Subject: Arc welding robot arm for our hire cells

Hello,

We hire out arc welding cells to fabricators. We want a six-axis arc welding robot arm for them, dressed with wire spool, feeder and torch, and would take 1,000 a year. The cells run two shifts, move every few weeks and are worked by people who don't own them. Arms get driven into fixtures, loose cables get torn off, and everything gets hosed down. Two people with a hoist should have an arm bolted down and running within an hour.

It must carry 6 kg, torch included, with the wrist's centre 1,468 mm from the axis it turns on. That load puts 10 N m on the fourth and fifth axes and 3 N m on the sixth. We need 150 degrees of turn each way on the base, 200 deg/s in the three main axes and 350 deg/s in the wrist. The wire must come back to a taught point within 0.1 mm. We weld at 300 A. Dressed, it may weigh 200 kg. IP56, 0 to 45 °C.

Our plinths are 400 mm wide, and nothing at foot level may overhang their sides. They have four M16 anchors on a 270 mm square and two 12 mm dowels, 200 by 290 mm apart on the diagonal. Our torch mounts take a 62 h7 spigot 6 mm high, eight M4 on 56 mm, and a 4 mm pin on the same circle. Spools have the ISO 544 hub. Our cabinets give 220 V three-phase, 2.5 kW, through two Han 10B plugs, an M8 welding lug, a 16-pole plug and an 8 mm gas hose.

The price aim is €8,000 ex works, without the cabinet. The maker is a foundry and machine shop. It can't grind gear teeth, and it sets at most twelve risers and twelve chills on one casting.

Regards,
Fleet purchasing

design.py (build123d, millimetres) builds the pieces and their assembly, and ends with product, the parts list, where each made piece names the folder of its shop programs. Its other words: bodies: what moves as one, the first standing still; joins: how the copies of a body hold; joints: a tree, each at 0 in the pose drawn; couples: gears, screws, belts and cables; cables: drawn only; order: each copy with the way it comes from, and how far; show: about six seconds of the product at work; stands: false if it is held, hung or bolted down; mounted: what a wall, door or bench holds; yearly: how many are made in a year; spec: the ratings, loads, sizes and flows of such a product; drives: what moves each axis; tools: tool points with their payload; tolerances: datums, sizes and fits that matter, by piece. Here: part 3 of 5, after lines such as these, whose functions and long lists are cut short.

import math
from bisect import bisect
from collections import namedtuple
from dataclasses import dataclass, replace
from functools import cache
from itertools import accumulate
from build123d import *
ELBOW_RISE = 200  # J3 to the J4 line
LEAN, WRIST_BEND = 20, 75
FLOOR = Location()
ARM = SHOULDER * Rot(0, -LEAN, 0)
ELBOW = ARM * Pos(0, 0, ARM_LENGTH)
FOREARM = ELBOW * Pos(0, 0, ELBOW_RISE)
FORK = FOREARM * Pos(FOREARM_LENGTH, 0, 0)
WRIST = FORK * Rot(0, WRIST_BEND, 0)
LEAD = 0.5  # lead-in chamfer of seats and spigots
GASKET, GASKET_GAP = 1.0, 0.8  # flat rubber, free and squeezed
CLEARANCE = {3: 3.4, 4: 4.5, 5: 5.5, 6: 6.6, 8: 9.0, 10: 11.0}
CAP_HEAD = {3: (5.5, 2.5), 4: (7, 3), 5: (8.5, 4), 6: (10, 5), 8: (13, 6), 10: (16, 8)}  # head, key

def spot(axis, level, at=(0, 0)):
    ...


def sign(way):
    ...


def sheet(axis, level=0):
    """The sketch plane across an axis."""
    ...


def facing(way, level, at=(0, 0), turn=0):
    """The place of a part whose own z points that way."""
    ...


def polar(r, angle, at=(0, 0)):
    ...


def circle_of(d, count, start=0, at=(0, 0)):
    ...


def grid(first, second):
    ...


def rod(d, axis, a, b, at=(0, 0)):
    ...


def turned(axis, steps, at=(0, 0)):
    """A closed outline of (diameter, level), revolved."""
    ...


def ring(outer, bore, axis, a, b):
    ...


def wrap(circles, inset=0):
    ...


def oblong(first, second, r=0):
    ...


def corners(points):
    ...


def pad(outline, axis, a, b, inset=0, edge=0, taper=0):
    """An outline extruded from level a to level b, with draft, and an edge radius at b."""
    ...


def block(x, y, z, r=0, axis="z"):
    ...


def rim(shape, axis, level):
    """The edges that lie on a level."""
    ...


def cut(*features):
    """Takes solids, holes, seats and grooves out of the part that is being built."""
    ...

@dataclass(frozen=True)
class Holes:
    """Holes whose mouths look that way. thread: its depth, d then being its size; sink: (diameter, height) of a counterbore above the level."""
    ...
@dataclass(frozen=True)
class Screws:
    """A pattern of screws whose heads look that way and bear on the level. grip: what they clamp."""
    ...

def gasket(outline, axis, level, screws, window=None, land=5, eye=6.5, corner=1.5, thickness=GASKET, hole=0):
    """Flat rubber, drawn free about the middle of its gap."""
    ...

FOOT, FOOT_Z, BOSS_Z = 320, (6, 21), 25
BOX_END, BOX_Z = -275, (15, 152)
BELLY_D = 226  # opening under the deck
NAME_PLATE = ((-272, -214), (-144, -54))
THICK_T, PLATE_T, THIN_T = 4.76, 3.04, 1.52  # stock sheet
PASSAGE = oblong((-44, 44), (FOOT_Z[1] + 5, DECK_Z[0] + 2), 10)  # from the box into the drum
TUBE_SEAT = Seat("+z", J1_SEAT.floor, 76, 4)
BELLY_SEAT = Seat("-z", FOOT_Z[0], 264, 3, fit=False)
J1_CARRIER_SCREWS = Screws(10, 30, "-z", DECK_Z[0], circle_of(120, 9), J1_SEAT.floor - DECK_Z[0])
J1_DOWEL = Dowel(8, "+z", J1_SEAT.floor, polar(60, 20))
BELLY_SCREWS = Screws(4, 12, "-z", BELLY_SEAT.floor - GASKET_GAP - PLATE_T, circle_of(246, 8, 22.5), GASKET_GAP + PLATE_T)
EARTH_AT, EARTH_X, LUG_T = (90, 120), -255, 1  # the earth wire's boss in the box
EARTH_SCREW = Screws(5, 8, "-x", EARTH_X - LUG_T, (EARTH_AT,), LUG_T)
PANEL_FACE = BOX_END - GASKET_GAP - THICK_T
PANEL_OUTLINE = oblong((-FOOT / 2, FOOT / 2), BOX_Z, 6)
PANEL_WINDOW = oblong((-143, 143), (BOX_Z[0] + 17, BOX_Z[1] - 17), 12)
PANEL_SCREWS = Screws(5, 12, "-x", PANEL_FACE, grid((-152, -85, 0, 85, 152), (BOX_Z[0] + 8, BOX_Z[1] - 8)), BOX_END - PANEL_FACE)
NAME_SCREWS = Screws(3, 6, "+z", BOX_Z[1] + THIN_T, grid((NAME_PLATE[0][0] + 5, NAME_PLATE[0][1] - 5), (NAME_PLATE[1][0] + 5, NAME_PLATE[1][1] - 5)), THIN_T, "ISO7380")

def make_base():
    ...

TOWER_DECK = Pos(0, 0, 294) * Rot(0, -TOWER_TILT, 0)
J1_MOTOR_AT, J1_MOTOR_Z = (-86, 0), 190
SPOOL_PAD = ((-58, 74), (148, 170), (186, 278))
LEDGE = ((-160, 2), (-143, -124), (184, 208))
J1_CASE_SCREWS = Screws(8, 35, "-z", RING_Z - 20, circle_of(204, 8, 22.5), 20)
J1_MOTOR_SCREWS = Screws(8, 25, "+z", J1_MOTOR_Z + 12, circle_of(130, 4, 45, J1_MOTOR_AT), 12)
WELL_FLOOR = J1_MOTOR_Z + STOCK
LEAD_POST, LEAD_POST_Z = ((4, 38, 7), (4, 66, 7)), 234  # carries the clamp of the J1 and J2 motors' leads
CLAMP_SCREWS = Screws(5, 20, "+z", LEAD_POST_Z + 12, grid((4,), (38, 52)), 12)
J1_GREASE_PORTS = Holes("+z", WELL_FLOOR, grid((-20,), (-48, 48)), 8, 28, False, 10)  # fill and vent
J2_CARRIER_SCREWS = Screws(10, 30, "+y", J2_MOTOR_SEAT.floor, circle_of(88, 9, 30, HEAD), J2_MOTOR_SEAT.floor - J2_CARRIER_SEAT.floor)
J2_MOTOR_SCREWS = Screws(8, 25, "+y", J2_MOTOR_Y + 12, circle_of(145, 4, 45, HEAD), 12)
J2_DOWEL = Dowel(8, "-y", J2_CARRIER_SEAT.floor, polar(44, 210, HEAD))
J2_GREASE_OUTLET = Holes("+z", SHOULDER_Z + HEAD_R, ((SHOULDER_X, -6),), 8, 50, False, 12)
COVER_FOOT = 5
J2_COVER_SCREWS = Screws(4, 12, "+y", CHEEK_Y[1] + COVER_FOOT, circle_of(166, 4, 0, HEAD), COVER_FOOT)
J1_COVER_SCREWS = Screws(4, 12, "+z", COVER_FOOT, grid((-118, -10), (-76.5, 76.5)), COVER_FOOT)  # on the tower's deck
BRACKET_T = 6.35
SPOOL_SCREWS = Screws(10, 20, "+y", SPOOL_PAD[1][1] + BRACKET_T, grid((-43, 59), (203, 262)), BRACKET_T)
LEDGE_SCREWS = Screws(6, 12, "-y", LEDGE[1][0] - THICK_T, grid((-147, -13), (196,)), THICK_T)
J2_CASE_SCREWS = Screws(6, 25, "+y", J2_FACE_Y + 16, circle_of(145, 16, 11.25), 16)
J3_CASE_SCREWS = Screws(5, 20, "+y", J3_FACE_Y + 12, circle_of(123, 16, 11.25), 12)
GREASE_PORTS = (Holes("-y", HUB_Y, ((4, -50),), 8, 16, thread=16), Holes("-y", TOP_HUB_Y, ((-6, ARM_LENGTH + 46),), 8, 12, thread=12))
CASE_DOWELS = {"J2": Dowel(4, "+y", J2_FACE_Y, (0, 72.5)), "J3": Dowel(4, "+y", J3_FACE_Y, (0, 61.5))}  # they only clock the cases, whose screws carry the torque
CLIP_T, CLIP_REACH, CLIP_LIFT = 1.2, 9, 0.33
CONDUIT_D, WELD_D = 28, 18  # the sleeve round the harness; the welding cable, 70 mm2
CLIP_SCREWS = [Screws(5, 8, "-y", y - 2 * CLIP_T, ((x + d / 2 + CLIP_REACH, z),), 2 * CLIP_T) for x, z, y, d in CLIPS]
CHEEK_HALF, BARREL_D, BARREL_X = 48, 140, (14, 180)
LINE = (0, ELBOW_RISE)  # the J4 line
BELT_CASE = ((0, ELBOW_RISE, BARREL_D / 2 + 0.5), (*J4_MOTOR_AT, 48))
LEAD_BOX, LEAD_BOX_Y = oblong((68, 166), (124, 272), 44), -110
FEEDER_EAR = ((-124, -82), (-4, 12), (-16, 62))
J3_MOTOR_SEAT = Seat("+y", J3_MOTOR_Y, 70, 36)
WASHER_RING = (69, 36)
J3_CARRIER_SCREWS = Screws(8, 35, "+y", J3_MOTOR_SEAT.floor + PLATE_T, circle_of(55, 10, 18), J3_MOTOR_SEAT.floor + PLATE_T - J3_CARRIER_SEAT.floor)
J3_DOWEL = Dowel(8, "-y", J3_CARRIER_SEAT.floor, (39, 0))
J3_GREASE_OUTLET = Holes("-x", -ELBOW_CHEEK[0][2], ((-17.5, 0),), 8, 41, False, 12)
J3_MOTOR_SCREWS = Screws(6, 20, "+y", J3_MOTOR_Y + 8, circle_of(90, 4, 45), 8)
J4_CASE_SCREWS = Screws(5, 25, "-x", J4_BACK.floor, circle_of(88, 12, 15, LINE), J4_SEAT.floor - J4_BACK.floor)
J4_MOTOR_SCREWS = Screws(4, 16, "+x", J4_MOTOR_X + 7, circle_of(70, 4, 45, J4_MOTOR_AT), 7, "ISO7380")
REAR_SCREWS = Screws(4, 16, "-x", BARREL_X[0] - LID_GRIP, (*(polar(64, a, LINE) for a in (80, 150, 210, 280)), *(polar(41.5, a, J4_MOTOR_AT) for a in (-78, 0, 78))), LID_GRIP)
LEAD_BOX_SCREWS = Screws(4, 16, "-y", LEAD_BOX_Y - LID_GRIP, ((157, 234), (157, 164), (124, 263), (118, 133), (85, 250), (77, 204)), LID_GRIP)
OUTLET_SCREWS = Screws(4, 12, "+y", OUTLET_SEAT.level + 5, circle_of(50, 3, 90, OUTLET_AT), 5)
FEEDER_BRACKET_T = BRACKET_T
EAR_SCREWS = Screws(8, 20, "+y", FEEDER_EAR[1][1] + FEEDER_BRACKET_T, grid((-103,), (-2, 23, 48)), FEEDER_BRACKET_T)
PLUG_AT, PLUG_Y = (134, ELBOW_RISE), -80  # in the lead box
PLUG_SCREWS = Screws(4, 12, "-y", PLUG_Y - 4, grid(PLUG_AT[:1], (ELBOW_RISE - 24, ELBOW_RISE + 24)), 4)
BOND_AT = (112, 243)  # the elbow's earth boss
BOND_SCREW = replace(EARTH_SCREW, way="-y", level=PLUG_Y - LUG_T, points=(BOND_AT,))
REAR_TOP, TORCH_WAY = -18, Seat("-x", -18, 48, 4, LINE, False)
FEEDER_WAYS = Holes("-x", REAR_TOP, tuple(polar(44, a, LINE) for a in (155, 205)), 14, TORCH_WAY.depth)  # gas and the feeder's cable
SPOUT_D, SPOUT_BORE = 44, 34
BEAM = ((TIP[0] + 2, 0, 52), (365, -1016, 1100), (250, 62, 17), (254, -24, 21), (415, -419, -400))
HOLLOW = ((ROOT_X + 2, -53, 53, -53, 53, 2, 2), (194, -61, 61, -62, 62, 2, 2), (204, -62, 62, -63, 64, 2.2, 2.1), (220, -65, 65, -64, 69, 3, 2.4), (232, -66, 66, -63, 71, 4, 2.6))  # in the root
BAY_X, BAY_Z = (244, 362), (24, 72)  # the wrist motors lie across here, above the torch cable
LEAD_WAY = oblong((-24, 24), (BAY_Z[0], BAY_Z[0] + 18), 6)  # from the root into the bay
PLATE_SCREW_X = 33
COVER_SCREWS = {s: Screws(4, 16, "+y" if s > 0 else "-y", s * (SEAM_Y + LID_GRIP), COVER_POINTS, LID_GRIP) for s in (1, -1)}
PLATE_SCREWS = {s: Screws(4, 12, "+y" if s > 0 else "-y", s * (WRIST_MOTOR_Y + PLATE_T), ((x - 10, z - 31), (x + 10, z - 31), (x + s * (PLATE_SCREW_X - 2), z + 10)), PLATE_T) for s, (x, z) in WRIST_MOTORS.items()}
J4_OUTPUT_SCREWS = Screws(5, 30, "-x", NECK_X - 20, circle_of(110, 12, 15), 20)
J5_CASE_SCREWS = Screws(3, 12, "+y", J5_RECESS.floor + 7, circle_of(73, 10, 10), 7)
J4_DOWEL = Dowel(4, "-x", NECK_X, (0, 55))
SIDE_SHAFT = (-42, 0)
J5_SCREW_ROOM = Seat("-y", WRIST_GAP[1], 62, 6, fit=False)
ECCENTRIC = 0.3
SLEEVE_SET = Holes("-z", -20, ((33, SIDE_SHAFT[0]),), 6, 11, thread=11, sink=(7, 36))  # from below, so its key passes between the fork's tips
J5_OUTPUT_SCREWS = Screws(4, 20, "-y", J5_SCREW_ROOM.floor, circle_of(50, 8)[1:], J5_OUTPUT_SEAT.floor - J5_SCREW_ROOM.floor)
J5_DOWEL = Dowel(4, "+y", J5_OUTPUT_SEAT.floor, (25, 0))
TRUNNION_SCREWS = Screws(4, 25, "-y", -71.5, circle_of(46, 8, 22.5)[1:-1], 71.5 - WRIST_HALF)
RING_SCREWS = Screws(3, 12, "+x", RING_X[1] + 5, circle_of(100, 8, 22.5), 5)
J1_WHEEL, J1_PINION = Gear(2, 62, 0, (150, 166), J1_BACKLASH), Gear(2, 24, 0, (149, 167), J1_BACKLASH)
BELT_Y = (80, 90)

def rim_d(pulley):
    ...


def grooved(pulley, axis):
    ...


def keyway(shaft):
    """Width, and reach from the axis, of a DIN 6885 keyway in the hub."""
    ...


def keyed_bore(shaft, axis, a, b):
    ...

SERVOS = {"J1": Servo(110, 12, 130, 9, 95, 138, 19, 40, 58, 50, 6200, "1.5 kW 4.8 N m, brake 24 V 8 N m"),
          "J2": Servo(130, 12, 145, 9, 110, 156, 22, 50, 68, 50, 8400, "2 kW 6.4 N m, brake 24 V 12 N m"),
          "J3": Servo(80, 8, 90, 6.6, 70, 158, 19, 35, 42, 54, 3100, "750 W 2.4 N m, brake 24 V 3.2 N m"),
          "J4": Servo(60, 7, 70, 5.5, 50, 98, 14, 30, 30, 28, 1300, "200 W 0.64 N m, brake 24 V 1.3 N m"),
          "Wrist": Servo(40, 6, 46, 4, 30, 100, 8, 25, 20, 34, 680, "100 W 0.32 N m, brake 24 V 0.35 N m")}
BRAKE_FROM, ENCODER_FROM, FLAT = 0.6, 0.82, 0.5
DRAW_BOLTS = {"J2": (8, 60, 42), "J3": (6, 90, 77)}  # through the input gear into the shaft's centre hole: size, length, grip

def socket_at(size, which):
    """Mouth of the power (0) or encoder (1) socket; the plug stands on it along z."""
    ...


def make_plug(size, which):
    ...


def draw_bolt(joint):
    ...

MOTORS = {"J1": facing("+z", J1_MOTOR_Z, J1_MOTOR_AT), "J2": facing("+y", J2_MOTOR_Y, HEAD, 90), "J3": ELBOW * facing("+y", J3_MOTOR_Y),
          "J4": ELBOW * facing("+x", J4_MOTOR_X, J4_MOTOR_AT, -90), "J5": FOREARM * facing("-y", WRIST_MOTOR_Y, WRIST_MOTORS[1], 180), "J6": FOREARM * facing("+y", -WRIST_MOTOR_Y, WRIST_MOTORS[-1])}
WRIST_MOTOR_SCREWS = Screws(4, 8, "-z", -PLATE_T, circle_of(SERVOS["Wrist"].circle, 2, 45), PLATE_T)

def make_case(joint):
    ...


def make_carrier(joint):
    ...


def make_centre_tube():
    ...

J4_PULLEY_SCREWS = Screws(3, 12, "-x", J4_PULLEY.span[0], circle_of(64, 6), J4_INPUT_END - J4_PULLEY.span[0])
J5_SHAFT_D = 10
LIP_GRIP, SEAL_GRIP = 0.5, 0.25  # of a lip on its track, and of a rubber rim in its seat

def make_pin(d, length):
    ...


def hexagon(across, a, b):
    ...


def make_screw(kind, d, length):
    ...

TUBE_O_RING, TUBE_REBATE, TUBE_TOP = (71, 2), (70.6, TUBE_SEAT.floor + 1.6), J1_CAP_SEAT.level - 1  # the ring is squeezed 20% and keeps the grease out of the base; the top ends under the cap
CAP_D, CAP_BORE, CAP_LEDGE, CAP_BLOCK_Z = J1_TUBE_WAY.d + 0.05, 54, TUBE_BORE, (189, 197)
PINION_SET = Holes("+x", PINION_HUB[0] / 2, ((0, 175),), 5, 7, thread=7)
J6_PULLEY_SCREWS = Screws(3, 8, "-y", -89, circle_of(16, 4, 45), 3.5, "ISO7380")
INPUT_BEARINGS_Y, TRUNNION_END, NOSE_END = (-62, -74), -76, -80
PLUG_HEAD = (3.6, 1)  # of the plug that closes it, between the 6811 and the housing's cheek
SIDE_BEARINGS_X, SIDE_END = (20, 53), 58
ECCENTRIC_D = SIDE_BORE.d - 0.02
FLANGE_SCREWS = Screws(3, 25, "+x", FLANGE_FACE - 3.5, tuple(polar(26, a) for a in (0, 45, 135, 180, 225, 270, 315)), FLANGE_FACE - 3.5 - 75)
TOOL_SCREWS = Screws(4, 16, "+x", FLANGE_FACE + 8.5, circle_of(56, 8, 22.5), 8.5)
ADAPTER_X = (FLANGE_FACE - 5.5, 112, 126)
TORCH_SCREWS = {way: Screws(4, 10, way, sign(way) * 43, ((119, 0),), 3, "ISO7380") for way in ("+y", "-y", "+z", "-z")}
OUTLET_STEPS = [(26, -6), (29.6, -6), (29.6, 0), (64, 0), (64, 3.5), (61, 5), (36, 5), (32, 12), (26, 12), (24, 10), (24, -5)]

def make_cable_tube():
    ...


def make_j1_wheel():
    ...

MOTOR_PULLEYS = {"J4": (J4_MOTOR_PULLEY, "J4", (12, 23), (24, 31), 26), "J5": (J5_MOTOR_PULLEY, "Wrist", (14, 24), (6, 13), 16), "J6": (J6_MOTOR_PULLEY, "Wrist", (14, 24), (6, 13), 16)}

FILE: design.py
def make_motor_pulley(joint):
    """Flanged, in the motor's own frame."""
    pulley, size, (a, b), hub, hub_d = MOTOR_PULLEYS[joint]
    shaft = SERVOS[size].shaft
    with BuildPart() as part:
        add([grooved(pulley._replace(span=(-b, -a)), "z"), rod(hub_d, "z", -hub[1], -hub[0]), *(rod(rim_d(pulley) + 5, "z", z, z + 1) for z in (-a, -b - 1))])
        cut(*(keyed_bore(shaft, "z", -40, 0) if shaft > 10 else [rod(shaft, "z", -40, 0)]), rod(4, "x", 0, hub_d, (0, -sum(hub) / 2)))
    return part.part


def pulley_set(joint):
    """Where its set screw starts and ends, from the axis, and its level."""
    _, size, _, hub, hub_d = MOTOR_PULLEYS[joint]
    shaft = SERVOS[size].shaft
    return (keyway(shaft)[1] - 0.3 if shaft > 10 else shaft / 2 - FLAT), hub_d / 2, -sum(hub) / 2


# ================================================================ moulded dust covers: rim on z = 0
COVER_WALL, COVER_DRAFT = 3, 1.5
J1_COVER = ((-120, -44, 41), (-30, 14, 99), (5, -42, 35), (5, 42, 35), (-30, -14, 99), (-120, 44, 41))
J1_COVER_TOP, J2_COVER_D, J2_COVER_TOP = 57, 181, 132
J2_COVER_AT_AXIS = replace(J2_COVER_SCREWS, way="+z", level=COVER_FOOT, points=circle_of(166, 4))


def fluted(form, points, ways, inset):
    """Sinks a flute for each screw into the wall, down to its foot."""
    flutes = [pad(((*p, 5 + inset), (p[0] + 16 * w[0], p[1] + 16 * w[1], 8 + inset)), "z", -1 if inset else COVER_FOOT, 140, taper=-1) for p, w in zip(points, ways)]
    return form.cut(*flutes)

@cache
def j1_cover_form(inset=0):
    form = pad(J1_COVER, "z", 0, J1_COVER_TOP - inset, inset=inset, edge=29 - inset, taper=4)
    return fluted(form, J1_COVER_SCREWS.points, [(0, math.copysign(1, y)) for _, y in J1_COVER_SCREWS.points], inset)


@cache
def j2_cover_form(inset=0):
    d = J2_COVER_D - 2 * inset
    form = turned("z", [(0, 0), (d, 0), (d - 2 * (J2_COVER_TOP - inset) * math.tan(math.radians(COVER_DRAFT)), J2_COVER_TOP - inset), (0, J2_COVER_TOP - inset)])
    form = form.fillet(32 - inset, rim(form, "z", J2_COVER_TOP - inset)).moved(Rot(0, 0, 45))
    return fluted(form, J2_COVER_AT_AXIS.points, circle_of(2, 4), inset)


def j2_vents():
    """Slots in the rim, below and behind."""
    return [pad(oblong((J2_COVER_D / 2 - 12, J2_COVER_D / 2 + 4), (-22, 22)), "z", 0, 6, taper=5).moved(Rot(0, 0, a)) for a in (45, 135, 225)]


def dust_cover(form, screws, vents=()):
    with BuildPart() as cover:
        add(form())
        cut(form(COVER_WALL), screws.clear(), *vents)
    return cover.part


def make_j1_cover():
    return dust_cover(j1_cover_form, J1_COVER_SCREWS)


def make_j2_cover():
    return dust_cover(j2_cover_form, J2_COVER_AT_AXIS, j2_vents())


# ================================================================ plates and brackets
PANEL_BACK = PANEL_FACE + THICK_T
SOCKETS = ((117, 84), (53, 84))  # Han 10B bulkhead housings: power and brakes, encoders
SOCKET_CUTOUT, SOCKET_FLANGE = (35, 60), 4
SOCKET_FOOT, SOCKET_HOLES, SOCKET_COLLAR = oblong((-21.5, 21.5), (-46.5, 46.5), 4), grid((-16, 16), (-41.5, 41.5)), 0.8  # the collar holds the flange's gasket and limits its squeeze
SOCKET_SCREWS = Screws(4, 8, "-x", PANEL_FACE - SOCKET_FLANGE, tuple((y + a, z + b) for y, z in SOCKETS for a, b in SOCKET_HOLES), SOCKET_FLANGE)
# The encoders' cell comes out with a lid of its own, and the lug and the unions behind the plate are reached there
LID_OUTLINE, LID_WINDOW = oblong((-147, -13), (87, 138), 6), oblong((-133, -27), (93, 132), 3)
# The lid is held at its ends only, so it lies on closed-cell foam, which four spacers let it squeeze by a third. A bonded washer seals each screw
LID_FOAM, LID_GAP, LID_WASHER_T, LID_RING = 3, 2, 1, (7, CLEARANCE[4])  # the ring: outside and bore of spacer and washer
LID_FACE = PANEL_FACE - LID_GAP - PLATE_T
LID_SCREWS = Screws(4, 10, "-x", LID_FACE - LID_WASHER_T, grid((-140, -20), (96, 129)), LID_WASHER_T + PLATE_T + LID_GAP, "ISO7380")
BOARD, BOARD_EDGE, HOLDER_X = ((-130, -30), (95, 130)), 4, 13
BOARD_POSTS, BOARD_X, BOARD_T = grid(*((a + BOARD_EDGE, b - BOARD_EDGE) for a, b in BOARD)), LID_FACE + 10, 1.6
BOARD_SCREWS = Screws(3, 8, "+x", BOARD_X + BOARD_T, BOARD_POSTS, BOARD_T)
SPOOL = Pos(-65, 0, 444) * Rot(0, -LEAN, 0)
BRACKET_Y, BRACKET_R, BRACKET_TOP = SPOOL_PAD[1][1], 8, 211
BRACKET_WEB = ((-76, -250), (39, -292), (76, -291))  # the foot of the upright
BRACKET_ARM = (-181, 275, 292, 36)  # rear end, edge, outside of the lip, depth of the lip
LIP_END, WIRE_AT, WIRE_HOLE = -30, (-124, 240), 16.5
CONDUIT_PLATE = ((-147, 196, 11), (-13, 196, 11), (-38, 276, 8), (-124, 276, 8))
GLAND_AT, WELD_GLAND_AT = (-66, 232), (-118, 232)
GLAND_SCREWS = Screws(4, 8, "-y", LEDGE_SCREWS.level - 4, circle_of(50, 4, 45, GLAND_AT), 4)
# Bulkhead fittings: thread, pitch, bore, the wall they clamp, steps of (diameter, height) outside it, where they sit.
Fitting = namedtuple("Fitting", "d pitch bore wall steps places")
FITTINGS = {"Welding stud": Fitting(24, 1.5, 0, THICK_T, ((48, 4), (40, 14), (8, 46)), [facing("-x", PANEL_FACE, (-58, 62))]),
            "User socket": Fitting(20, 1, 0, THICK_T, ((28, 3), (22, 14)), [facing("-x", PANEL_FACE, (-109, 62))]),
            "Tube union": Fitting(14, 1, 8, THICK_T, ((21, 4), (14, 9)), [facing("-x", PANEL_FACE, (-6, z)) for z in (50, 80)]),
            "Welding cable gland": Fitting(28, 1.5, WELD_D, THICK_T, ((36, 5), (30, 20)), [facing("-y", LEDGE_SCREWS.level, WELD_GLAND_AT)]),
            "Wire conduit fitting": Fitting(16, 1.5, 3, BRACKET_T, ((36, 4), (26, 12)), [SPOOL * facing("+z", BRACKET_TOP, WIRE_AT)])}
# Each fitting in the connector plate has an O-ring (bore, cord) in a groove under its head, squeezed by 24%
HEAD_RINGS, GROOVE_WIDTH, GROOVE_DEPTH = {"Welding stud": (30, 2), "User socket": (22, 1.5), "Tube union": (15, 1.5)}, 1.4, 0.76  # the groove, in cords
PANEL_HOLES = [((p.position.Y, p.position.Z), FITTINGS[name].d + 0.4) for name in HEAD_RINGS for p in FITTINGS[name].places]
STANDOFF_HOLES = Holes("-x", LID_FACE, BOARD_POSTS, 4.2, PLATE_T, reamed=True)
WEEP_D = 5  # in the belly plate
HUB_FLANGE = (BRACKET_Y + BRACKET_T, 188)
HUB_SCREWS = Screws(8, 16, "-y", BRACKET_Y, circle_of(90, 4, 45), BRACKET_T)
GUARD_T, GUARD_R, GUARD_END, GUARD_ARC = 3, 165, 306, (-165, 92)
GUARD_REBATE = (2 * (GUARD_R - GUARD_T) - 0.2, HUB_FLANGE[1] + GUARD_T / 2)  # diameter and floor of the step that locates the band, with a glue line of 0.1
GUARD_SCREWS = Screws(5, 10, "+y", HUB_FLANGE[1] + GUARD_T, circle_of(96, 4), GUARD_T, "ISO7380")
SPOOL_Y, SPOOL_D = (202, 280), 248
# The hub takes the ISO 544 spools S200 and S300 too: bore 50.5, drive hole 10 at radius 44.5, 55 to 103 wide
SPOOL_BORE, HUB_D, HUB_END, NUT_STEM = 50.5, 50, 250, 79
DRIVE_PIN_AT, DRIVE_ARM_R = polar(44.5, 45), 8
FEEDER_WEB = ((-275, 52, 0), (-182, -2, -54), *corners(((-128, -18), (-84, -18), (-84, 72), (-36, 80))))
FEEDER_SHELF, FEEDER_BEND_R = (108, 96), 10  # its top, its edge
FEEDER_X = -194
FEEDER_SCREWS = Screws(6, 16, "-z", FEEDER_SHELF[0] - FEEDER_BRACKET_T, grid((FEEDER_X - 42, FEEDER_X + 42), (44, 82)), FEEDER_BRACKET_T)
VALVE_AT = (-56, 68)
VALVE_SCREWS = Screws(4, 12, "-z", FEEDER_SCREWS.level, grid((VALVE_AT[0] - 8, VALVE_AT[0] + 8), (VALVE_AT[1],)), FEEDER_BRACKET_T)
MOTOR_PLATE = oblong((-23, PLATE_SCREW_X + 6.5), (-37.5, 21), 9)
PLATE_SLOTS, SLOT_TRAVEL = ((-10, -31), (10, -31), (PLATE_SCREW_X - 2, 10)), 1.5


def slot_outline(at):
    return tuple((at[0] + s * SLOT_TRAVEL, at[1], CLEARANCE[4] / 2) for s in (-1, 1))


def socket_cutout(at):
    return oblong(*((c - w / 2, c + w / 2) for c, w in zip(at, SOCKET_CUTOUT)), 3)


def bend(axis, a, b, centre, inner, t, start):
    """A quarter bend about a centre, from the angle start."""
    ends = [[polar(r, start + k * 45, centre) for k in range(3)] for r in (inner, inner + t)]
    return pad(Face(Wire([Edge.make_three_point_arc(*ends[0]), Edge.make_line(ends[0][2], ends[1][2]), Edge.make_three_point_arc(*ends[1][::-1]), Edge.make_line(ends[1][0], ends[0][0])])), axis, a, b)


def in_spool_frame(points):
    return tuple((p.X, p.Z) for p in ((SPOOL.inverse() * Pos(x, 0, z)).position for x, z in points))


def make_connector_plate():
    with BuildPart() as plate:
        add(pad(PANEL_OUTLINE, "x", PANEL_FACE, PANEL_BACK))
        cut(*(pad(socket_cutout(at), "x", PANEL_FACE, PANEL_BACK) for at in SOCKETS), *(rod(d, "x", PANEL_FACE, PANEL_BACK, at) for at, d in PANEL_HOLES))
        cut(pad(LID_WINDOW, "x", PANEL_FACE, PANEL_BACK), PANEL_SCREWS.clear(), SOCKET_SCREWS.tapped(THICK_T), LID_SCREWS.tapped(THICK_T))
    return plate.part


def make_battery_lid():
    with BuildPart() as plate:
        add(pad(LID_OUTLINE, "x", LID_FACE, LID_FACE + PLATE_T))
        cut(LID_SCREWS.clear(), STANDOFF_HOLES)
    return plate.part


def make_washer_ring():
    with BuildPart() as washer:
        add(ring(*WASHER_RING, "y", J3_MOTOR_SEAT.floor, J3_CARRIER_SCREWS.level))
        cut(J3_CARRIER_SCREWS.clear())
    return washer.part


def make_belly_plate():
    with BuildPart() as plate:
        add(rod(BELLY_SEAT.d - 2, "z", BELLY_SCREWS.level, BELLY_SCREWS.level + PLATE_T))
        cut(BELLY_SCREWS.clear(), rod(WEEP_D, "z", 0, FOOT_Z[1]))
    return plate.part


def make_belly_gasket():
    with BuildPart() as part:
        with BuildSketch(sheet("z", BELLY_SEAT.floor - GASKET_GAP / 2)):
            Circle(BELLY_SEAT.d / 2 - 1)
            Circle(BELLY_D / 2 + 2, mode=Mode.SUBTRACT)
            with Locations(*BELLY_SCREWS.points):
                Circle(CLEARANCE[BELLY_SCREWS.d] / 2, mode=Mode.SUBTRACT)
        extrude(amount=GASKET / 2, both=True)
    return part.part


def make_name_plate():
    with BuildPart() as plate:
        add(block(*NAME_PLATE, (BOX_Z[1], BOX_Z[1] + THIN_T), 4))
        cut(NAME_SCREWS.clear())
    return plate.part


def make_conduit_plate():
    a, b = LEDGE_SCREWS.level, LEDGE[1][0]
    with BuildPart() as plate:
        add(pad(CONDUIT_PLATE, "y", a, b))
        cut(rod(CONDUIT_D + 2, "y", a, b, GLAND_AT), rod(28.4, "y", a, b, WELD_GLAND_AT), LEDGE_SCREWS.clear(), GLAND_SCREWS.tapped(THICK_T))
    return plate.part


def make_motor_plate():
    with BuildPart() as plate:
        add(pad(MOTOR_PLATE, "y", 0, PLATE_T))
        cut(rod(SERVOS["Wrist"].pilot + 0.3, "y", 0, PLATE_T), *(pad(slot_outline(p), "y", 0, PLATE_T) for p in PLATE_SLOTS))
        cut(*(rod(CLEARANCE[4], "y", 0, PLATE_T, p) for p in WRIST_MOTOR_SCREWS.points))
    return plate.part


def make_spool_bracket():
    t, r, (rear, edge, lip, depth) = BRACKET_T, BRACKET_R, BRACKET_ARM
    (x0, _), _, (x1, _) = BRACKET_WEB
    y, z = BRACKET_Y + t + r, BRACKET_TOP - t - r
    with BuildPart() as bracket:
        add(pad(corners((*BRACKET_WEB, (x1, z), (x0, z))), "y", BRACKET_Y, BRACKET_Y + t))
        add(bend("x", x0, x1, (y, z), r, t, 90))
        add(pad(corners(shelf_outline()), "z", BRACKET_TOP - t, BRACKET_TOP))
        add([bend("x", rear, LIP_END, (lip - t - r, z), r, t, 0), block((rear, LIP_END), (lip - t, lip), (BRACKET_TOP - depth, z))])
        cut(replace(SPOOL_SCREWS, points=in_spool_frame(SPOOL_SCREWS.points)).clear(), HUB_SCREWS.clear(), rod(WIRE_HOLE, "z", z, BRACKET_TOP, WIRE_AT))
    return bracket.part


def shelf_outline():
    """The flat top arm of the spool bracket, between its two bends."""
    (x0, _), _, (x1, _) = BRACKET_WEB
    rear, edge, lip, _ = BRACKET_ARM
    near, far = BRACKET_Y + BRACKET_T + BRACKET_R, lip - BRACKET_T - BRACKET_R
    return (x0, near), (x1, near), (x1, edge - 2), (LIP_END, edge - 2), (LIP_END, far), (rear, far), (rear, near + 26), (x0, near + 5)


def make_feeder_bracket():
    t, r, (top, edge), y = FEEDER_BRACKET_T, FEEDER_BEND_R, FEEDER_SHELF, FEEDER_EAR[1][1]
    x0, x1, z = FEEDER_WEB[0][0], FEEDER_WEB[-1][0], top - t - r
    with BuildPart() as bracket:
        add(pad((*FEEDER_WEB, (x1, z, 0), (x0, z, 0)), "y", y, y + t))
        add([bend("x", x0, x1, (y + t + r, z), r, t, 90), block((x0, x1), (y + t + r, edge), (top - t, top))])
        cut(EAR_SCREWS.clear(), FEEDER_SCREWS.clear(), VALVE_SCREWS.clear())
    return bracket.part


def make_guard_disc(rebated=True):
    with BuildPart() as disc:
        add(ring(2 * GUARD_R, 62, "y", HUB_FLANGE[1], HUB_FLANGE[1] + GUARD_T))
        if rebated:
            cut(ring(2 * GUARD_R + 2, GUARD_REBATE[0], "y", GUARD_REBATE[1], SPOOL_Y[0]))
        cut(replace(GUARD_SCREWS.clear(), d=6.5), pad(((0, 0, DRIVE_ARM_R + 2), (*DRIVE_PIN_AT, DRIVE_ARM_R + 2)), "y", HUB_FLANGE[0], SPOOL_Y[0]))
    return disc.part


def make_guard_band():
    start, end = GUARD_ARC
    arcs = [[polar(r, a) for a in (start, (start + end) / 2, end)] for r in (GUARD_R - GUARD_T, GUARD_R)]
    with BuildPart() as band:
        with BuildSketch(sheet("y", GUARD_END)):
            with BuildLine():
                for arc in arcs:
                    ThreePointArc(*arc)
                for k in (0, 2):
                    Line(arcs[0][k], arcs[1][k])
            make_face()
        extrude(amount=GUARD_END - GUARD_REBATE[1])
    return band.part


GASKETS = {"Panel gasket": (PANEL_OUTLINE, "x", BOX_END - GASKET_GAP / 2, PANEL_SCREWS, PANEL_WINDOW), "Rear cover gasket": (BELT_CASE, "x", BARREL_X[0] - GASKET_GAP / 2, REAR_SCREWS),
           "Lead cover gasket": (LEAD_BOX, "y", LEAD_BOX_Y - GASKET_GAP / 2, LEAD_BOX_SCREWS), "Forearm gasket": (BEAM, "y", 0, COVER_SCREWS[1])}


def make_gasket(name):
    return gasket(*GASKETS[name])


def make_battery_lid_gasket():
    return gasket(LID_OUTLINE, "x", PANEL_FACE - LID_GAP / 2, LID_SCREWS, LID_WINDOW, thickness=LID_FOAM, hole=LID_RING[0])


SLOT_PLUG_T, SLOT_PLUG_GRIP = 4, 0.4  # rubber, cut so much over the tommy pin's slots, all round


def make_slot_plug(slot):
    with BuildPart() as plug:
        with BuildSketch():
            SlotCenterToCenter(math.dist(slot.start, slot.end), slot.width + 2 * SLOT_PLUG_GRIP)
        extrude(amount=SLOT_PLUG_T)
    return plug.part


# The lines that rise through J1: diameter, (y, z) behind the connector plate, (y, z) in the harness block, (x, y) in the J1 tube
Run = namedtuple("Run", "d start lane place")
HARNESS = {"J1 power": Run(8, (117, 104), (33, 54), polar(16, 88)), "J1 encoder": Run(6, (53, 104), (10, 54), polar(16, 335)), "J2 power": Run(8, (117, 84), (33, 37), polar(16, 12)), "J2 encoder": Run(6, (53, 84), (21, 54), polar(16, 52)),
           "power trunk": Run(12, (117, 64), (16, 37), polar(16, 132)), "encoder trunk": Run(8, (53, 64), (0, 37), polar(16, 178)), "user": Run(7, (-109, 62), (-14, 54), polar(16, 221)),
           "gas": Run(8, (-6, 50), (-14, 37), polar(16, 259)), "spare tube": Run(8, (-6, 80), (-2, 54), polar(16, 299)), "welding": Run(WELD_D, (-58, 62), (-31, 45), (0, 0))}
HARNESS_BLOCK_X = (-147, -139)
CLAMPED = {name: tuple(1.3 * v for v in line.place) for name, line in HARNESS.items() if name[0] == "J"}  # in the lead clamp
# In the cap's block, as radius and angle: the lines spread to one circle, and the welding cable makes room for the power trunk, whose slit it shares
IN_CAP = {name: (CAP_LEDGE / 2 - 2 - line.d / 2, math.degrees(math.atan2(*line.place[::-1]))) for name, line in HARNESS.items()}
IN_CAP["welding"] = (-2, IN_CAP["power trunk"][1])
WRIST_LEAD_D, WRIST_LANES, LEAD_BLOCK_X = 4.5, grid((-15, -5, 5, 15), (BAY_Z[0] + 9,)), (HOLLOW[-1][0], HOLLOW[-1][0] + 6)
WEDGE, SLIT = 1, 0.2  # rubber blocks are cut so much over their cast openings, all round, which shuts their slits


def rubber_block(outline, span, holes):
    """Wedged in an opening of a casting, it grips and seals the cables. Each is laid in through a slit, so the plugs stay on."""
    middle = wrap(outline).center().Y
    with BuildPart() as part:
        add(pad(outline, "x", *span, inset=-WEDGE))
        cut(*(rod(d, "x", *span, at) for d, at in holes))
        cut(*(block(span, (y - SLIT / 2, y + SLIT / 2), (z, z + (40 if z > middle + 1 else -40))) for _, (y, z) in holes))
    return part.part


def make_harness_block():
    return rubber_block(PASSAGE, HARNESS_BLOCK_X, [(line.d, line.lane) for line in HARNESS.values()])


def make_lead_block():
    return rubber_block(LEAD_WAY, LEAD_BLOCK_X, [(WRIST_LEAD_D, at) for at in WRIST_LANES])


def make_cap_block():
    """Wedged in the J1 tube's cap, it seals all ten lines and turns them with the turret, clear of the tube's rim."""
    with BuildPart() as part:
        add(rod(CAP_BORE + WEDGE, "z", *CAP_BLOCK_Z))
        for name, (r, angle) in IN_CAP.items():
            cut(rod(HARNESS[name].d, "z", *CAP_BLOCK_Z, polar(r, angle)), block((r, CAP_BORE), (-SLIT / 2, SLIT / 2), CAP_BLOCK_Z).moved(Rot(0, 0, angle)))
    return part.part


def make_battery_board():
    (y0, y1), (z0, z1) = BOARD
    with BuildPart() as board:
        with BuildSketch():
            Rectangle(y1 - y0, z1 - z0)
            with GridLocations(y1 - y0 - 2 * BOARD_EDGE, z1 - z0 - 2 * BOARD_EDGE, 2, 2):
                Circle(1.6, mode=Mode.SUBTRACT)
            with Locations((HOLDER_X - 2.75, -6), (HOLDER_X - 49.23, 6)):  # Keystone 2460 holder for an AA cell
                Circle(1.32, mode=Mode.SUBTRACT)
        extrude(amount=BOARD_T)
    return board.part


# ================================================================ bought fittings
def make_socket(male):
    """Han 10B bulkhead housing with its two levers; the plate's face is z = 0. Power has pins and the encoders have sleeves, so neither takes the other's plug."""
    with BuildPart() as socket:
        add([pad(SOCKET_FOOT, "z", 0, SOCKET_FLANGE), block((-20, 20), (-35, 35), (0, 27), 4)])
        cut(pad(SOCKET_FOOT, "z", 0, GASKET_GAP, inset=SOCKET_COLLAR))
        add(block((-17, 17), (-29, 29), (-16, 38), 3))
        for s in (1, -1):
            lever = corners(((s * 14, 13), (s * 30, 11), (s * 54, 24), (s * 56, 32), (s * 42, 30), (s * 34, 44), (s * 22, 44), (s * 26, 28), (s * 14, 22)))
            add([pad(lever, "x", x, x + 3) for x in (-25, 22)] + [rod(7, "x", -24, 24, (s * 51, 27)), rod(6, "x", -24, 24, (s * 20, 18))])
        cut(*(rod(CLEARANCE[4], "z", 0, SOCKET_FLANGE, p) for p in SOCKET_HOLES))
        if male:
            cut(block((-14, 14), (-26, 26), (28, 38), 2))
            add([rod(4, "z", 28, 36, p) for p in grid((-9, 0, 9), (8, 19))] + [rod(1.6, "z", 28, 36, p) for p in grid(range(-10, 11, 5), range(-22, -1, 5))])
        else:
            cut(*(rod(2.5, "z", 30, 38, p) for p in grid(range(-10, 11, 4), range(-21, 22, 7))))
    return socket.part


@cache
def make_socket_gasket():
    """Drawn free about the middle of its gap."""
    span = (GASKET_GAP - GASKET) / 2, (GASKET_GAP + GASKET) / 2
    with BuildPart() as part:
        add(pad(SOCKET_FOOT, "z", *span, inset=SOCKET_COLLAR + 0.2))
        cut(pad(socket_cutout((0, 0)), "z", *span), *(rod(SOCKET_SCREWS.d, "z", *span, p) for p in SOCKET_HOLES))
    return part.part


@cache
def make_fitting(name):
    f = FITTINGS[name]
    heights = [0, *(h for _, h in f.steps)]
    with BuildPart() as fitting:
        add(turned("z", [(f.bore, -f.wall - 8), (f.d, -f.wall - 8), (f.d, 0), *(p for (d, h), h0 in zip(f.steps, heights) for p in ((d, h0), (d, h))), (f.bore, heights[-1])]))
        if name in HEAD_RINGS:
            bore, cord = HEAD_RINGS[name]
            cut(ring(bore + 2 * GROOVE_WIDTH * cord, bore, "z", 0, GROOVE_DEPTH * cord))
    return fitting.part


@cache
def make_head_ring(name):
    bore, cord = HEAD_RINGS[name]
    return Solid.make_torus((bore + cord) / 2, cord / 2)


@cache
def make_fitting_nut(name):
    f = FITTINGS[name]
    return hexagon(f.d + 6, -f.wall - 5, -f.wall).cut(rod(f.d, "z", -30, 0))


def make_conduit_gland():
    with BuildPart() as gland:
        add(turned("z", [(CONDUIT_D, 0), (60, 0), (60, 4), (40, 4), (40, 18), (37, 20), (CONDUIT_D, 20)]))
        cut(*(rod(CLEARANCE[4], "z", 0, 4, p) for p in circle_of(50, 4, 45)))
    return gland.part


@cache
def make_clip(d):
    """P-clip; its tab lies on y = 0 with the screw at the origin."""
    centre = (-d / 2 - CLIP_REACH, -CLIP_LIFT * d)
    with BuildPart() as clip:
        add([rod(d + 2 * CLIP_T, "z", -7, 7, centre), block((centre[0], 0), (-2 * CLIP_T, 0), (-7, 7)), rod(14, "y", -2 * CLIP_T, 0)])
        cut(rod(d, "z", -8, 8, centre), rod(CLEARANCE[5], "y", -5, 5))
    return clip.part


def make_grommet(hole, bore, relief=0):
    """relief: the bore is so much wider behind a thin wiping lip."""
    d, wall = hole + SEAL_GRIP, TORCH_WAY.depth
    return turned("z", [(bore + relief, -1.5), (d, -1.5), (d + 2, 0), (d, 0), (d, wall), (d + 6, wall), (d + 4, wall + 2), (bore, wall + 2), (bore, wall + 1)])


def make_spout_bush():
    return turned("z", [(CONDUIT_D, -13), (SPOUT_BORE, -13), (SPOUT_BORE + WEDGE, -11), (SPOUT_BORE + WEDGE, 0), (CONDUIT_D, 0)])


OUTLET_LEADS = ((6.5, polar(6, 265)), (5, polar(6, 340)), (6.5, polar(6, 125)), (5, polar(6, 50)))  # J3 power and encoder, then J4's


def make_outlet_insert():
    with BuildPart() as insert:
        add(rod(OUTLET_STEPS[9][0] + 0.6, "y", -2, 10))
        cut(*(rod(d, "y", -2, 10, at) for d, at in OUTLET_LEADS))
    return insert.part


def make_lead_clamp():
    """Grips the leads of the J1 and J2 motors, well above the J1 tube. The other lines pass it by, up to their glands."""
    span = LEAD_POST_Z, CLAMP_SCREWS.level
    with BuildPart() as clamp:
        add(block((-6, 28), (-16, 59), span, 8))
        cut(pad(((0, 0, 14), (-20, -20, 14)), "z", *span), CLAMP_SCREWS.clear(), *(rod(HARNESS[name].d, "z", *span, at) for name, at in CLAMPED.items()))
    return clamp.part


def make_earth_lug():
    with BuildPart() as lug:
        add([pad(((0, 0, 5), (10, 0, 2.5)), "z", 0, LUG_T), rod(5, "x", 9, 18, (0, 2.5))])
        cut(rod(5.3, "z", 0, LUG_T))
    return lug.part


def make_screw_cap():
    d, depth = J5_SCREW_ROOM.d, J5_SCREW_ROOM.depth
    return turned("z", [(d - 3, 0), (d - 1, 0), (d + WEDGE, 1), (d + WEDGE, depth), (12, depth), (11, depth - 0.7), (0, depth - 0.7), (0, depth - 2), (d - 3, depth - 2)])


def make_harness_plug():
    """The trunks end here and the motors' leads begin."""
    x, z = PLUG_AT
    with BuildPart() as plug:
        add([block((x - 9, x + 9), (PLUG_SCREWS.level, PLUG_Y), (z - 30, z + 30), 4, "y"), block((x - 14, x + 14), (PLUG_Y - 26, PLUG_Y), (z - 17, z + 17), 3, "y")])
        cut(PLUG_SCREWS.clear())
    return plug.part


def make_spool_hub():
    (y0, y1), face = HUB_FLANGE, SPOOL_Y[0]
    with BuildPart() as hub:
        add(turned("y", [(36, y0), (116, y0), (116, y1), (60, y1), (60, face), (HUB_D, face), (HUB_D, HUB_END - 2), (HUB_D - 3, HUB_END), (36, HUB_END)]))
        add([pad(((*polar(27, 45), DRIVE_ARM_R), (*DRIVE_PIN_AT, DRIVE_ARM_R)), "y", face - 6, face), rod(9, "y", face, face + 12, DRIVE_PIN_AT)])
        cut(HUB_SCREWS.tapped(y1 - y0), GUARD_SCREWS.tapped(y1 - y0))
    return hub.part


def make_spool():
    y0, y1 = SPOOL_Y
    with BuildPart() as spool:
        add(turned("y", [(SPOOL_BORE, y0), (SPOOL_D, y0), (SPOOL_D, y0 + 5), (SPOOL_D - 22, y0 + 5), (SPOOL_D - 22, y1 - 5), (SPOOL_D, y1 - 5), (SPOOL_D, y1 - 1), (SPOOL_D - 2, y1), (SPOOL_BORE, y1)]))
        cut(rod(10, "y", y0, y0 + 15, DRIVE_PIN_AT))
    return spool.part


def make_spool_nut():
    """Its spigot carries the spool's outer end, and its stem screws into the hub."""
    with BuildPart() as nut:
        add([turned("z", [(0, -NUT_STEM), (32, -NUT_STEM), (36, 2 - NUT_STEM), (36, -6), (HUB_D - 2, -6), (HUB_D, -5), (HUB_D, 0), (72, 0), (72, 9), (36, 9), (36, 28), (32, 30), (0, 30)]), hexagon(56, 9, 24)])
    return nut.part


def screw_head(d):
    """Of a bought unit's own screw."""
    head, key = CAP_HEAD[d]
    return rod(head, "z", -1, d).cut(hexagon(key, d / 2, d))


FEED_PLATE_Y = (8, 24)
ROLLS = grid((FEEDER_X - 32, FEEDER_X + 32), (ELBOW_RISE - 17, ELBOW_RISE + 17))
KNOBS, KNOB_Z = (FEEDER_X - 64, FEEDER_X + 64), ELBOW_RISE + 10


def make_wire_feeder():
    """Feed plate, gearbox and disc motor."""
    x, z, (y0, y1) = FEEDER_X, ELBOW_RISE, FEED_PLATE_Y
    with BuildPart() as frame:
        add(block((x - 74, x + 74), (y0 - 8, y1), (z - 66, z + 30), 22, "y"))
        cut(block((x - 68, x + 68), (y0 - 9, y0), (z - 60, z + 40), 16, "y"))
        add([block((x + s * 56, x + s * 78), (-9, y1 - 4), (z - 11, z + 22), 3, "y") for s in (1, -1)] + [rod(18, "x", x + 70, x + 92, LINE), block((x - 9, x + 9), (-6, y0), (z - 7, z + 5))])
        add([turned("y", [(0, -18), (18, -18), (18, -8.1), (12, -8.1), (12, y0), (0, y0)], p) for p in ROLLS] + [ring(20, 10, "y", -6, y0).moved(Pos(x + a, 0, z + b)) for a, b in ((-34, -48), (34, -48), (0, 20))])
        add([rod(116, "y", y1, 58, (x, z - 12)), block((x - 52, x + 52), (26, 92), (FEEDER_SHELF[0], FEEDER_SHELF[0] + 10), 5), block((x - 30, x + 30), (28, 56), (FEEDER_SHELF[0], z - 50))])
        add(turned("y", [(0, 58), (130, 58), (138, 62), (138, 84), (130, 88), (128, 104), (120, 110), (0, 110)], (x, z - 12)))
        add([screw_head(3).moved(facing("+y", 109, (x + s * 30, z - 12))) for s in (1, -1)])
        cut(FEEDER_SCREWS.tapped(10), *(rod(10, "z", KNOB_Z, z + 40, (k, 8)) for k in KNOBS))
    return frame.part


def make_feed_roll():
    return turned("y", [(12, -8), (31, -8), (33, -7), (33, -1), (31, 0), (33, 1), (33, FEED_PLATE_Y[0]), (12, FEED_PLATE_Y[0])])


def make_pressure_knob():
    with BuildPart() as knob:
        add(turned("z", [(0, 0), (10, 0), (10, 20), (17, 20), (17, 44), (23, 50), (23, 72), (20, 75), (0, 75)]))
        cut(*(rod(3, "z", 52, 76, p) for p in circle_of(24.5, 10)))
    return knob.part


def make_gas_valve():
    (x, y), z = VALVE_AT, FEEDER_SHELF[0]
    with BuildPart() as valve:
        add([block((x - 14, x + 14), (y - 13, y + 13), (z, z + 50), 4), rod(13, "x", x - 22, x, (y, z + 38)), block((x - 10, x + 10), (y - 34, y), (z + 22, z + 46), 3)])
        cut(VALVE_SCREWS.tapped())
    return valve.part


# ================================================================ torch
NECK_START, NECK_BEND, NECK_ANGLE, NECK_TUBE = 240, 352, 30, 18
TORCH_HEAD = Pos(NECK_BEND, 0, 0) * Rot(0, 90 + NECK_ANGLE, 0)
COLLAR, NOZZLE_END = (50, 74), 143


def make_torch_body():
    x = ADAPTER_X[1]
    ribs = [p for k in range(4) for p in ((90, 150 + 5 * k), (90, 153 + 5 * k), (85, 153 + 5 * k), (85, 155 + 5 * k))]
    with BuildPart() as body:
        add(turned("x", [(80, x), (86, x), (86, 128), (89, 130), (87, 148), *ribs, (80, 171), (44, 208), (24, 208), (24, NECK_START), (6, NECK_START), (6, 190), (28, 190), (28, 150), (80, 135)]))
        add(block((192, 231), (-17, 17), (-21, 21), 4, "x").cut(rod(6, "x", 180, 240)))
        add([screw_head(4).moved(facing(way, sign(way) * 43.5, (144, 0))) for way in TORCH_SCREWS] + [screw_head(4).moved(facing("+z", 21, (222, y))) for y in (-8, 8)])
        cut(*(s.clear(depth=4) for s in TORCH_SCREWS.values()))
    return body.part


def make_torch_neck():
    end = (TORCH_HEAD * Pos(0, 0, COLLAR[0])).position
    with BuildPart() as neck:
        with BuildLine():
            FilletPolyline((NECK_START, 0, 0), (NECK_BEND, 0, 0), end, radius=90)
        with BuildSketch(sheet("x", NECK_START)):
            Circle(NECK_TUBE / 2)
            Circle(3, mode=Mode.SUBTRACT)
        sweep()
    return neck.part


def make_torch_collar():
    """The gas leaves it by four holes, inside the nozzle."""
    with BuildPart() as collar:
        add(turned("z", [(6, COLLAR[0]), (19, COLLAR[0]), (20, COLLAR[0] + 1), (20, COLLAR[1]), (11, COLLAR[1]), (11, 115), (6, 115)]))
        cut(*(rod(2.5, axis, -6, 6, (0, 100)) for axis in "xy"))
    return collar.part


def make_gas_nozzle():
    return turned("z", [(11, COLLAR[1]), (20, COLLAR[1]), (20, NOZZLE_END - 8), (18, NOZZLE_END), (15, NOZZLE_END), (16, 90), (11, 90)])


def make_contact_tip():
    return turned("z", [(1.2, 108), (6, 108), (6, 115), (8, 115), (8, NOZZLE_END), (4, NOZZLE_END + 6), (1.2, NOZZLE_END + 6)])


# ================================================================ where the screws go: pattern, frame, body
# Those of the reducers and of the J1 to J3 motors are class 12.9 and hold by their preload; the faces that they join get liquid sealant.
# J3's, at 25 kN each on the washer ring, hold 1,030 N m. On bare aluminium J4's get 5.5 kN and J5's 3.5 kN (170 MPa), and hold 435 and 92 N m.
# Where a thread goes through a sealed wall (sockets, board, belly plate, grease plugs), its liquid lock seals it too.
SCREWS = {
    "J1 carrier screw": (J1_CARRIER_SCREWS, [FLOOR], "base"), "Belly screw, thread lock": (BELLY_SCREWS, [FLOOR], "base"), "Panel screw, thread lock": (PANEL_SCREWS, [FLOOR], "base"),
    "Earth screw, thread lock": (EARTH_SCREW, [FLOOR], "base"), "Elbow earth screw, thread lock": (BOND_SCREW, [ELBOW], "elbow"), "Clamp screw, nylon patch lock": (CLAMP_SCREWS, [FLOOR], "turret"),
    "Battery lid screw, nylon patch lock": (LID_SCREWS, [FLOOR], "base"), "Socket screw, thread lock": (SOCKET_SCREWS, [FLOOR], "base"), "Board screw, thread lock": (BOARD_SCREWS, [FLOOR], "base"), "Name plate screw, thread lock": (NAME_SCREWS, [FLOOR], "base"),
    "J1 case screw": (J1_CASE_SCREWS, [FLOOR], "turret"), "J1 motor screw": (J1_MOTOR_SCREWS, [FLOOR], "turret"), "J1 cover screw, nylon patch lock": (J1_COVER_SCREWS, [TOWER_DECK], "turret"),

    "J2 carrier screw": (J2_CARRIER_SCREWS, [FLOOR], "turret"), "J2 motor screw": (J2_MOTOR_SCREWS, [FLOOR], "turret"), "J2 cover screw, nylon patch lock": (J2_COVER_SCREWS, [FLOOR], "turret"),
    "Conduit plate screw, thread lock": (LEDGE_SCREWS, [FLOOR], "turret"), "Gland screw, thread lock": (GLAND_SCREWS, [FLOOR], "turret"), "Spool bracket screw, thread lock": (SPOOL_SCREWS, [FLOOR], "turret"),
    "Hub screw, thread lock": (HUB_SCREWS, [SPOOL], "turret"), "Guard screw, nylon patch lock": (GUARD_SCREWS, [SPOOL], "turret"),
    "J2 case screw": (J2_CASE_SCREWS, [ARM], "lower arm"), "J3 case screw": (J3_CASE_SCREWS, [ELBOW], "lower arm"),
    "Clip screw, thread lock": (replace(CLIP_SCREWS[0], level=-2 * CLIP_T, points=((0, 0),)), [ARM * Pos(spot("y", s.joint, s.points[0])) for s in CLIP_SCREWS], "lower arm"),
    "J3 carrier screw": (J3_CARRIER_SCREWS, [ELBOW], "elbow"), "J3 motor screw": (J3_MOTOR_SCREWS, [ELBOW], "elbow"), "J4 case screw": (J4_CASE_SCREWS, [ELBOW], "elbow"),
    "J4 motor screw, thread lock": (J4_MOTOR_SCREWS, [ELBOW], "elbow"), "Rear cover screw, thread lock": (REAR_SCREWS, [ELBOW], "elbow"), "Lead cover screw, thread lock": (LEAD_BOX_SCREWS, [ELBOW], "elbow"),
    "Outlet screw, nylon patch lock": (OUTLET_SCREWS, [ELBOW], "elbow"), "Plug screw, nylon patch lock": (PLUG_SCREWS, [ELBOW], "elbow"), "Feeder bracket screw, thread lock": (EAR_SCREWS, [ELBOW], "elbow"),
    "Feeder screw, thread lock": (FEEDER_SCREWS, [ELBOW], "elbow"), "Valve screw, thread lock": (VALVE_SCREWS, [ELBOW], "elbow"), "J4 pulley screw, thread lock": (J4_PULLEY_SCREWS, [FOREARM], "J4 input"),
    "J4 output screw": (J4_OUTPUT_SCREWS, [FOREARM], "forearm"), "J5 case screw": (J5_CASE_SCREWS, [FORK], "forearm"),
    "J5 motor screw, thread lock": (WRIST_MOTOR_SCREWS, [MOTORS["J5"] * Rot(0, 0, 180)], "forearm"), "J6 motor screw, thread lock": (WRIST_MOTOR_SCREWS, [MOTORS["J6"]], "forearm"),
    "J5 plate screw, thread lock": (PLATE_SCREWS[1], [FOREARM], "forearm"), "J6 plate screw, thread lock": (PLATE_SCREWS[-1], [FOREARM], "forearm"),
    "Left cover screw, thread lock": (COVER_SCREWS[1], [FOREARM], "forearm"), "Right cover screw, thread lock": (COVER_SCREWS[-1], [FOREARM], "forearm"),
    "J5 output screw": (J5_OUTPUT_SCREWS, [WRIST], "wrist"), "Trunnion screw, thread lock": (TRUNNION_SCREWS, [WRIST], "wrist"), "Outer ring screw, thread lock": (RING_SCREWS, [WRIST], "wrist"),
    "J6 pulley screw, thread lock": (J6_PULLEY_SCREWS, [WRIST], "J6 input"), "Flange screw, thread lock": (FLANGE_SCREWS, [WRIST], "flange"), "Adapter screw, thread lock": (TOOL_SCREWS, [WRIST], "flange"),
    "Torch screw, thread lock": (TORCH_SCREWS["+z"], [WRIST * Rot(90 * k, 0, 0) for k in range(4)], "flange")}
J1_PINION_PLACE = Pos(*J1_MOTOR_AT) * Rot(0, 0, 180 / J1_PINION.teeth)
SIDE_SHAFT_PLACE = WRIST * Pos(0, *SIDE_SHAFT)
BEVELS = (WRIST * facing("-y", SIDE_SHAFT[0], turn=90), WRIST * facing("+x", 0, SIDE_SHAFT, 180))
ROTORS = {**MOTORS, "J1": MOTORS["J1"] * Rot(0, 0, 180 / J1_PINION.teeth)}


def set_screw(d, length, frame, tip, level, body):
    return Screws(d, length, "+x", tip + length, ((0, level),), 0, "ISO4026"), [frame], body


SCREWS |= {"J1 pinion set screw, thread lock": set_screw(5, 6, J1_PINION_PLACE, keyway(19)[1] - 0.3, PINION_SET.points[0][1], "J1 rotor"),
           **{f"{j} motor pulley set screw, thread lock": set_screw(4, 4, MOTORS[j], pulley_set(j)[0], pulley_set(j)[2], f"{j} rotor") for j in MOTOR_PULLEYS},
           "J5 pulley set screw, thread lock": set_screw(4, 10, FORK * facing("+y", 0), J5_SHAFT_D / 2 - FLAT, sum(BELT_Y) / 2, "J5 input"),
           "Sleeve set screw, thread lock": (Screws(SLEEVE_SET.d, 8, "-z", ECCENTRIC - ECCENTRIC_D / 2 - 8, SLEEVE_SET.points, 0, "ISO4026"), [WRIST], "wrist"),
           **{f"{j} draw bolt, thread lock": (draw_bolt(j), [MOTORS[j]], f"{j} rotor") for j in DRAW_BOLTS},
           **{f"{j} outlet plug, thread lock": (Screws(8, 8, h.way, h.level - 2 * sign(h.way), h.points, 0, "ISO4026"), [frame], body)
              for j, h, frame, body in (("J2", J2_GREASE_OUTLET, FLOOR, "turret"), ("J3", J3_GREASE_OUTLET, ELBOW, "elbow"))},
           "J1 grease plug, thread lock": (Screws(8, 8, "+z", WELL_FLOOR, J1_GREASE_PORTS.points, 0, "ISO4026"), [FLOOR], "turret"),
           "Grease plug, thread lock": (Screws(8, 8, "-y", -0.5, ((0, 0),), 0, "ISO4026"), [ARM * Pos(spot("y", h.level + 0.5, h.points[0])) for h in GREASE_PORTS], "lower arm")}

# Each dowel with its frame, and the link that it is pressed into.
LINK_DOWELS = {"Large dowel": ((J1_DOWEL, FLOOR, "Base"), (J2_DOWEL, FLOOR, "Turret"), (J3_DOWEL, ELBOW, "Elbow")),
               "Small dowel": ((CASE_DOWELS["J3"], ELBOW, "Lower arm"), (J4_DOWEL, FOREARM, "Forearm"), (J5_DOWEL, WRIST, "Wrist housing"), (CASE_DOWELS["J2"], ARM, "Lower arm"))}
MOTORS_OF = {**{j: (j,) for j in ("J1", "J2", "J3", "J4")}, "Wrist": ("J5", "J6")}


def dowels(name):
    return [frame * facing(d.way, d.level, d.at) * Pos(0, 0, -d.length / 2) * make_pin(d.d, d.length) for d, frame, _ in LINK_DOWELS[name]]


def plugs(size, which):
    return [MOTORS[joint] * socket_at(size, which) * make_plug(size, which) for joint in MOTORS_OF[size]]


def hole_plug(hole, length):
    """Drawn free. Its head stays outside, and stops it going through."""
    d, (head, high) = hole.d + 2 * SEAL_GRIP, PLUG_HEAD
    return facing(hole.way, hole.level, hole.points[0]) * turned("z", [(0, -length), (hole.d - LEAD, -length), (d, 1 - length), (d, 0), (head, 0), (head, high), (0, high)])


def slot_plug(slot, proud=0):
    (a0, b0), (a1, b1) = slot.start, slot.end
    mouth = facing(slot.way, slot.level, ((a0 + a1) / 2, (b0 + b1) / 2), math.degrees(math.atan2(b1 - b0, a1 - a0)))
    return mouth * Pos(0, 0, proud - SLOT_PLUG_T) * make_slot_plug(slot)


def screws(name):
    s, frames, _ = SCREWS[name]
    return [frame * facing(s.way, s.level, p) * make_screw(s.kind, s.d, s.length) for frame in frames for p in s.points]


def fittings(name, make):
    return [place * make(name) for place in FITTINGS[name].places]


def head_rings(name):
    return [place * Pos(0, 0, GROOVE_DEPTH * HEAD_RINGS[name][1] / 2) * make_head_ring(name) for place in FITTINGS[name].places]


if __name__ == "__main__":
    roll, knob, motor_plate, forearm_gasket = make_feed_roll(), make_pressure_knob(), make_motor_plate(), make_gasket("Forearm gasket")
    standoff, grommet = ring(4.2, 3, "z", 0, 10), make_grommet(FEEDER_WAYS.d, HARNESS["gas"].d)
    lid_spacer, lid_washer = ring(*LID_RING, "z", 0, LID_GAP), ring(*LID_RING, "z", 0, LID_WASHER_T)
    small_bearings, input_bearings = [SIDE_SHAFT_PLACE * facing("+x", x) for x in SIDE_BEARINGS_X], [WRIST * facing("-y", y) for y in INPUT_BEARINGS_Y]
    assembly = Compound(children=[
        FLOOR * make_base(),  # Base
        FLOOR * make_belly_plate(),  # Belly plate
        FLOOR * make_belly_gasket(),  # Belly gasket
        FLOOR * make_harness_block(),  # Harness block
        *[place * make_earth_lug() for place in (facing("-x", EARTH_X, EARTH_AT), ELBOW * facing("-y", PLUG_Y, BOND_AT))],  # Earth lug
        FLOOR * make_name_plate(),  # Name plate
        FLOOR * make_gasket("Panel gasket"),  # Panel gasket
        FLOOR * make_connector_plate(),  # Connector plate
        facing("-x", PANEL_FACE, SOCKETS[0]) * make_socket(True),  # Power socket
        facing("-x", PANEL_FACE, SOCKETS[1]) * make_socket(False),  # Encoder socket
        *[facing("-x", PANEL_FACE, at) * make_socket_gasket() for at in SOCKETS],  # Socket gasket
        FLOOR * make_battery_lid_gasket(),  # Battery lid gasket
        *[facing("-x", PANEL_FACE, p) * lid_spacer for p in LID_SCREWS.points],  # Lid spacer
        FLOOR * make_battery_lid(),  # Battery lid
        *[facing("-x", LID_FACE, p) * lid_washer for p in LID_SCREWS.points],  # Lid sealing washer
        *fittings("Welding stud", make_fitting),  # Welding stud
        *head_rings("Welding stud"),  # Welding stud O-ring
        *fittings("Welding stud", make_fitting_nut),  # Welding stud nut
        *fittings("User socket", make_fitting),  # User socket
        *head_rings("User socket"),  # User socket O-ring
        *fittings("User socket", make_fitting_nut),  # User socket nut
        *fittings("Tube union", make_fitting),  # Tube union
        *head_rings("Tube union"),  # Tube union O-ring
        *fittings("Tube union", make_fitting_nut),  # Tube union nut
        *[facing("+x", LID_FACE, p) * standoff for p in BOARD_POSTS],  # Standoff
        facing("+x", BOARD_X, [sum(span) / 2 for span in BOARD]) * make_battery_board(),  # Encoder battery board
        FLOOR * make_cable_tube(),  # J1 cable tube
        Pos(0, 0, (TUBE_SEAT.floor + TUBE_REBATE[1]) / 2) * Solid.make_torus(sum(TUBE_O_RING) / 2, TUBE_O_RING[1] / 2),  # Tube O-ring
        FLOOR * make_carrier("J1"),  # J1 reducer carrier
        FLOOR * make_case("J1"),  # J1 reducer case
        FLOOR * make_centre_tube(),  # J1 input gear
        FLOOR * make_j1_wheel(),  # J1 wheel
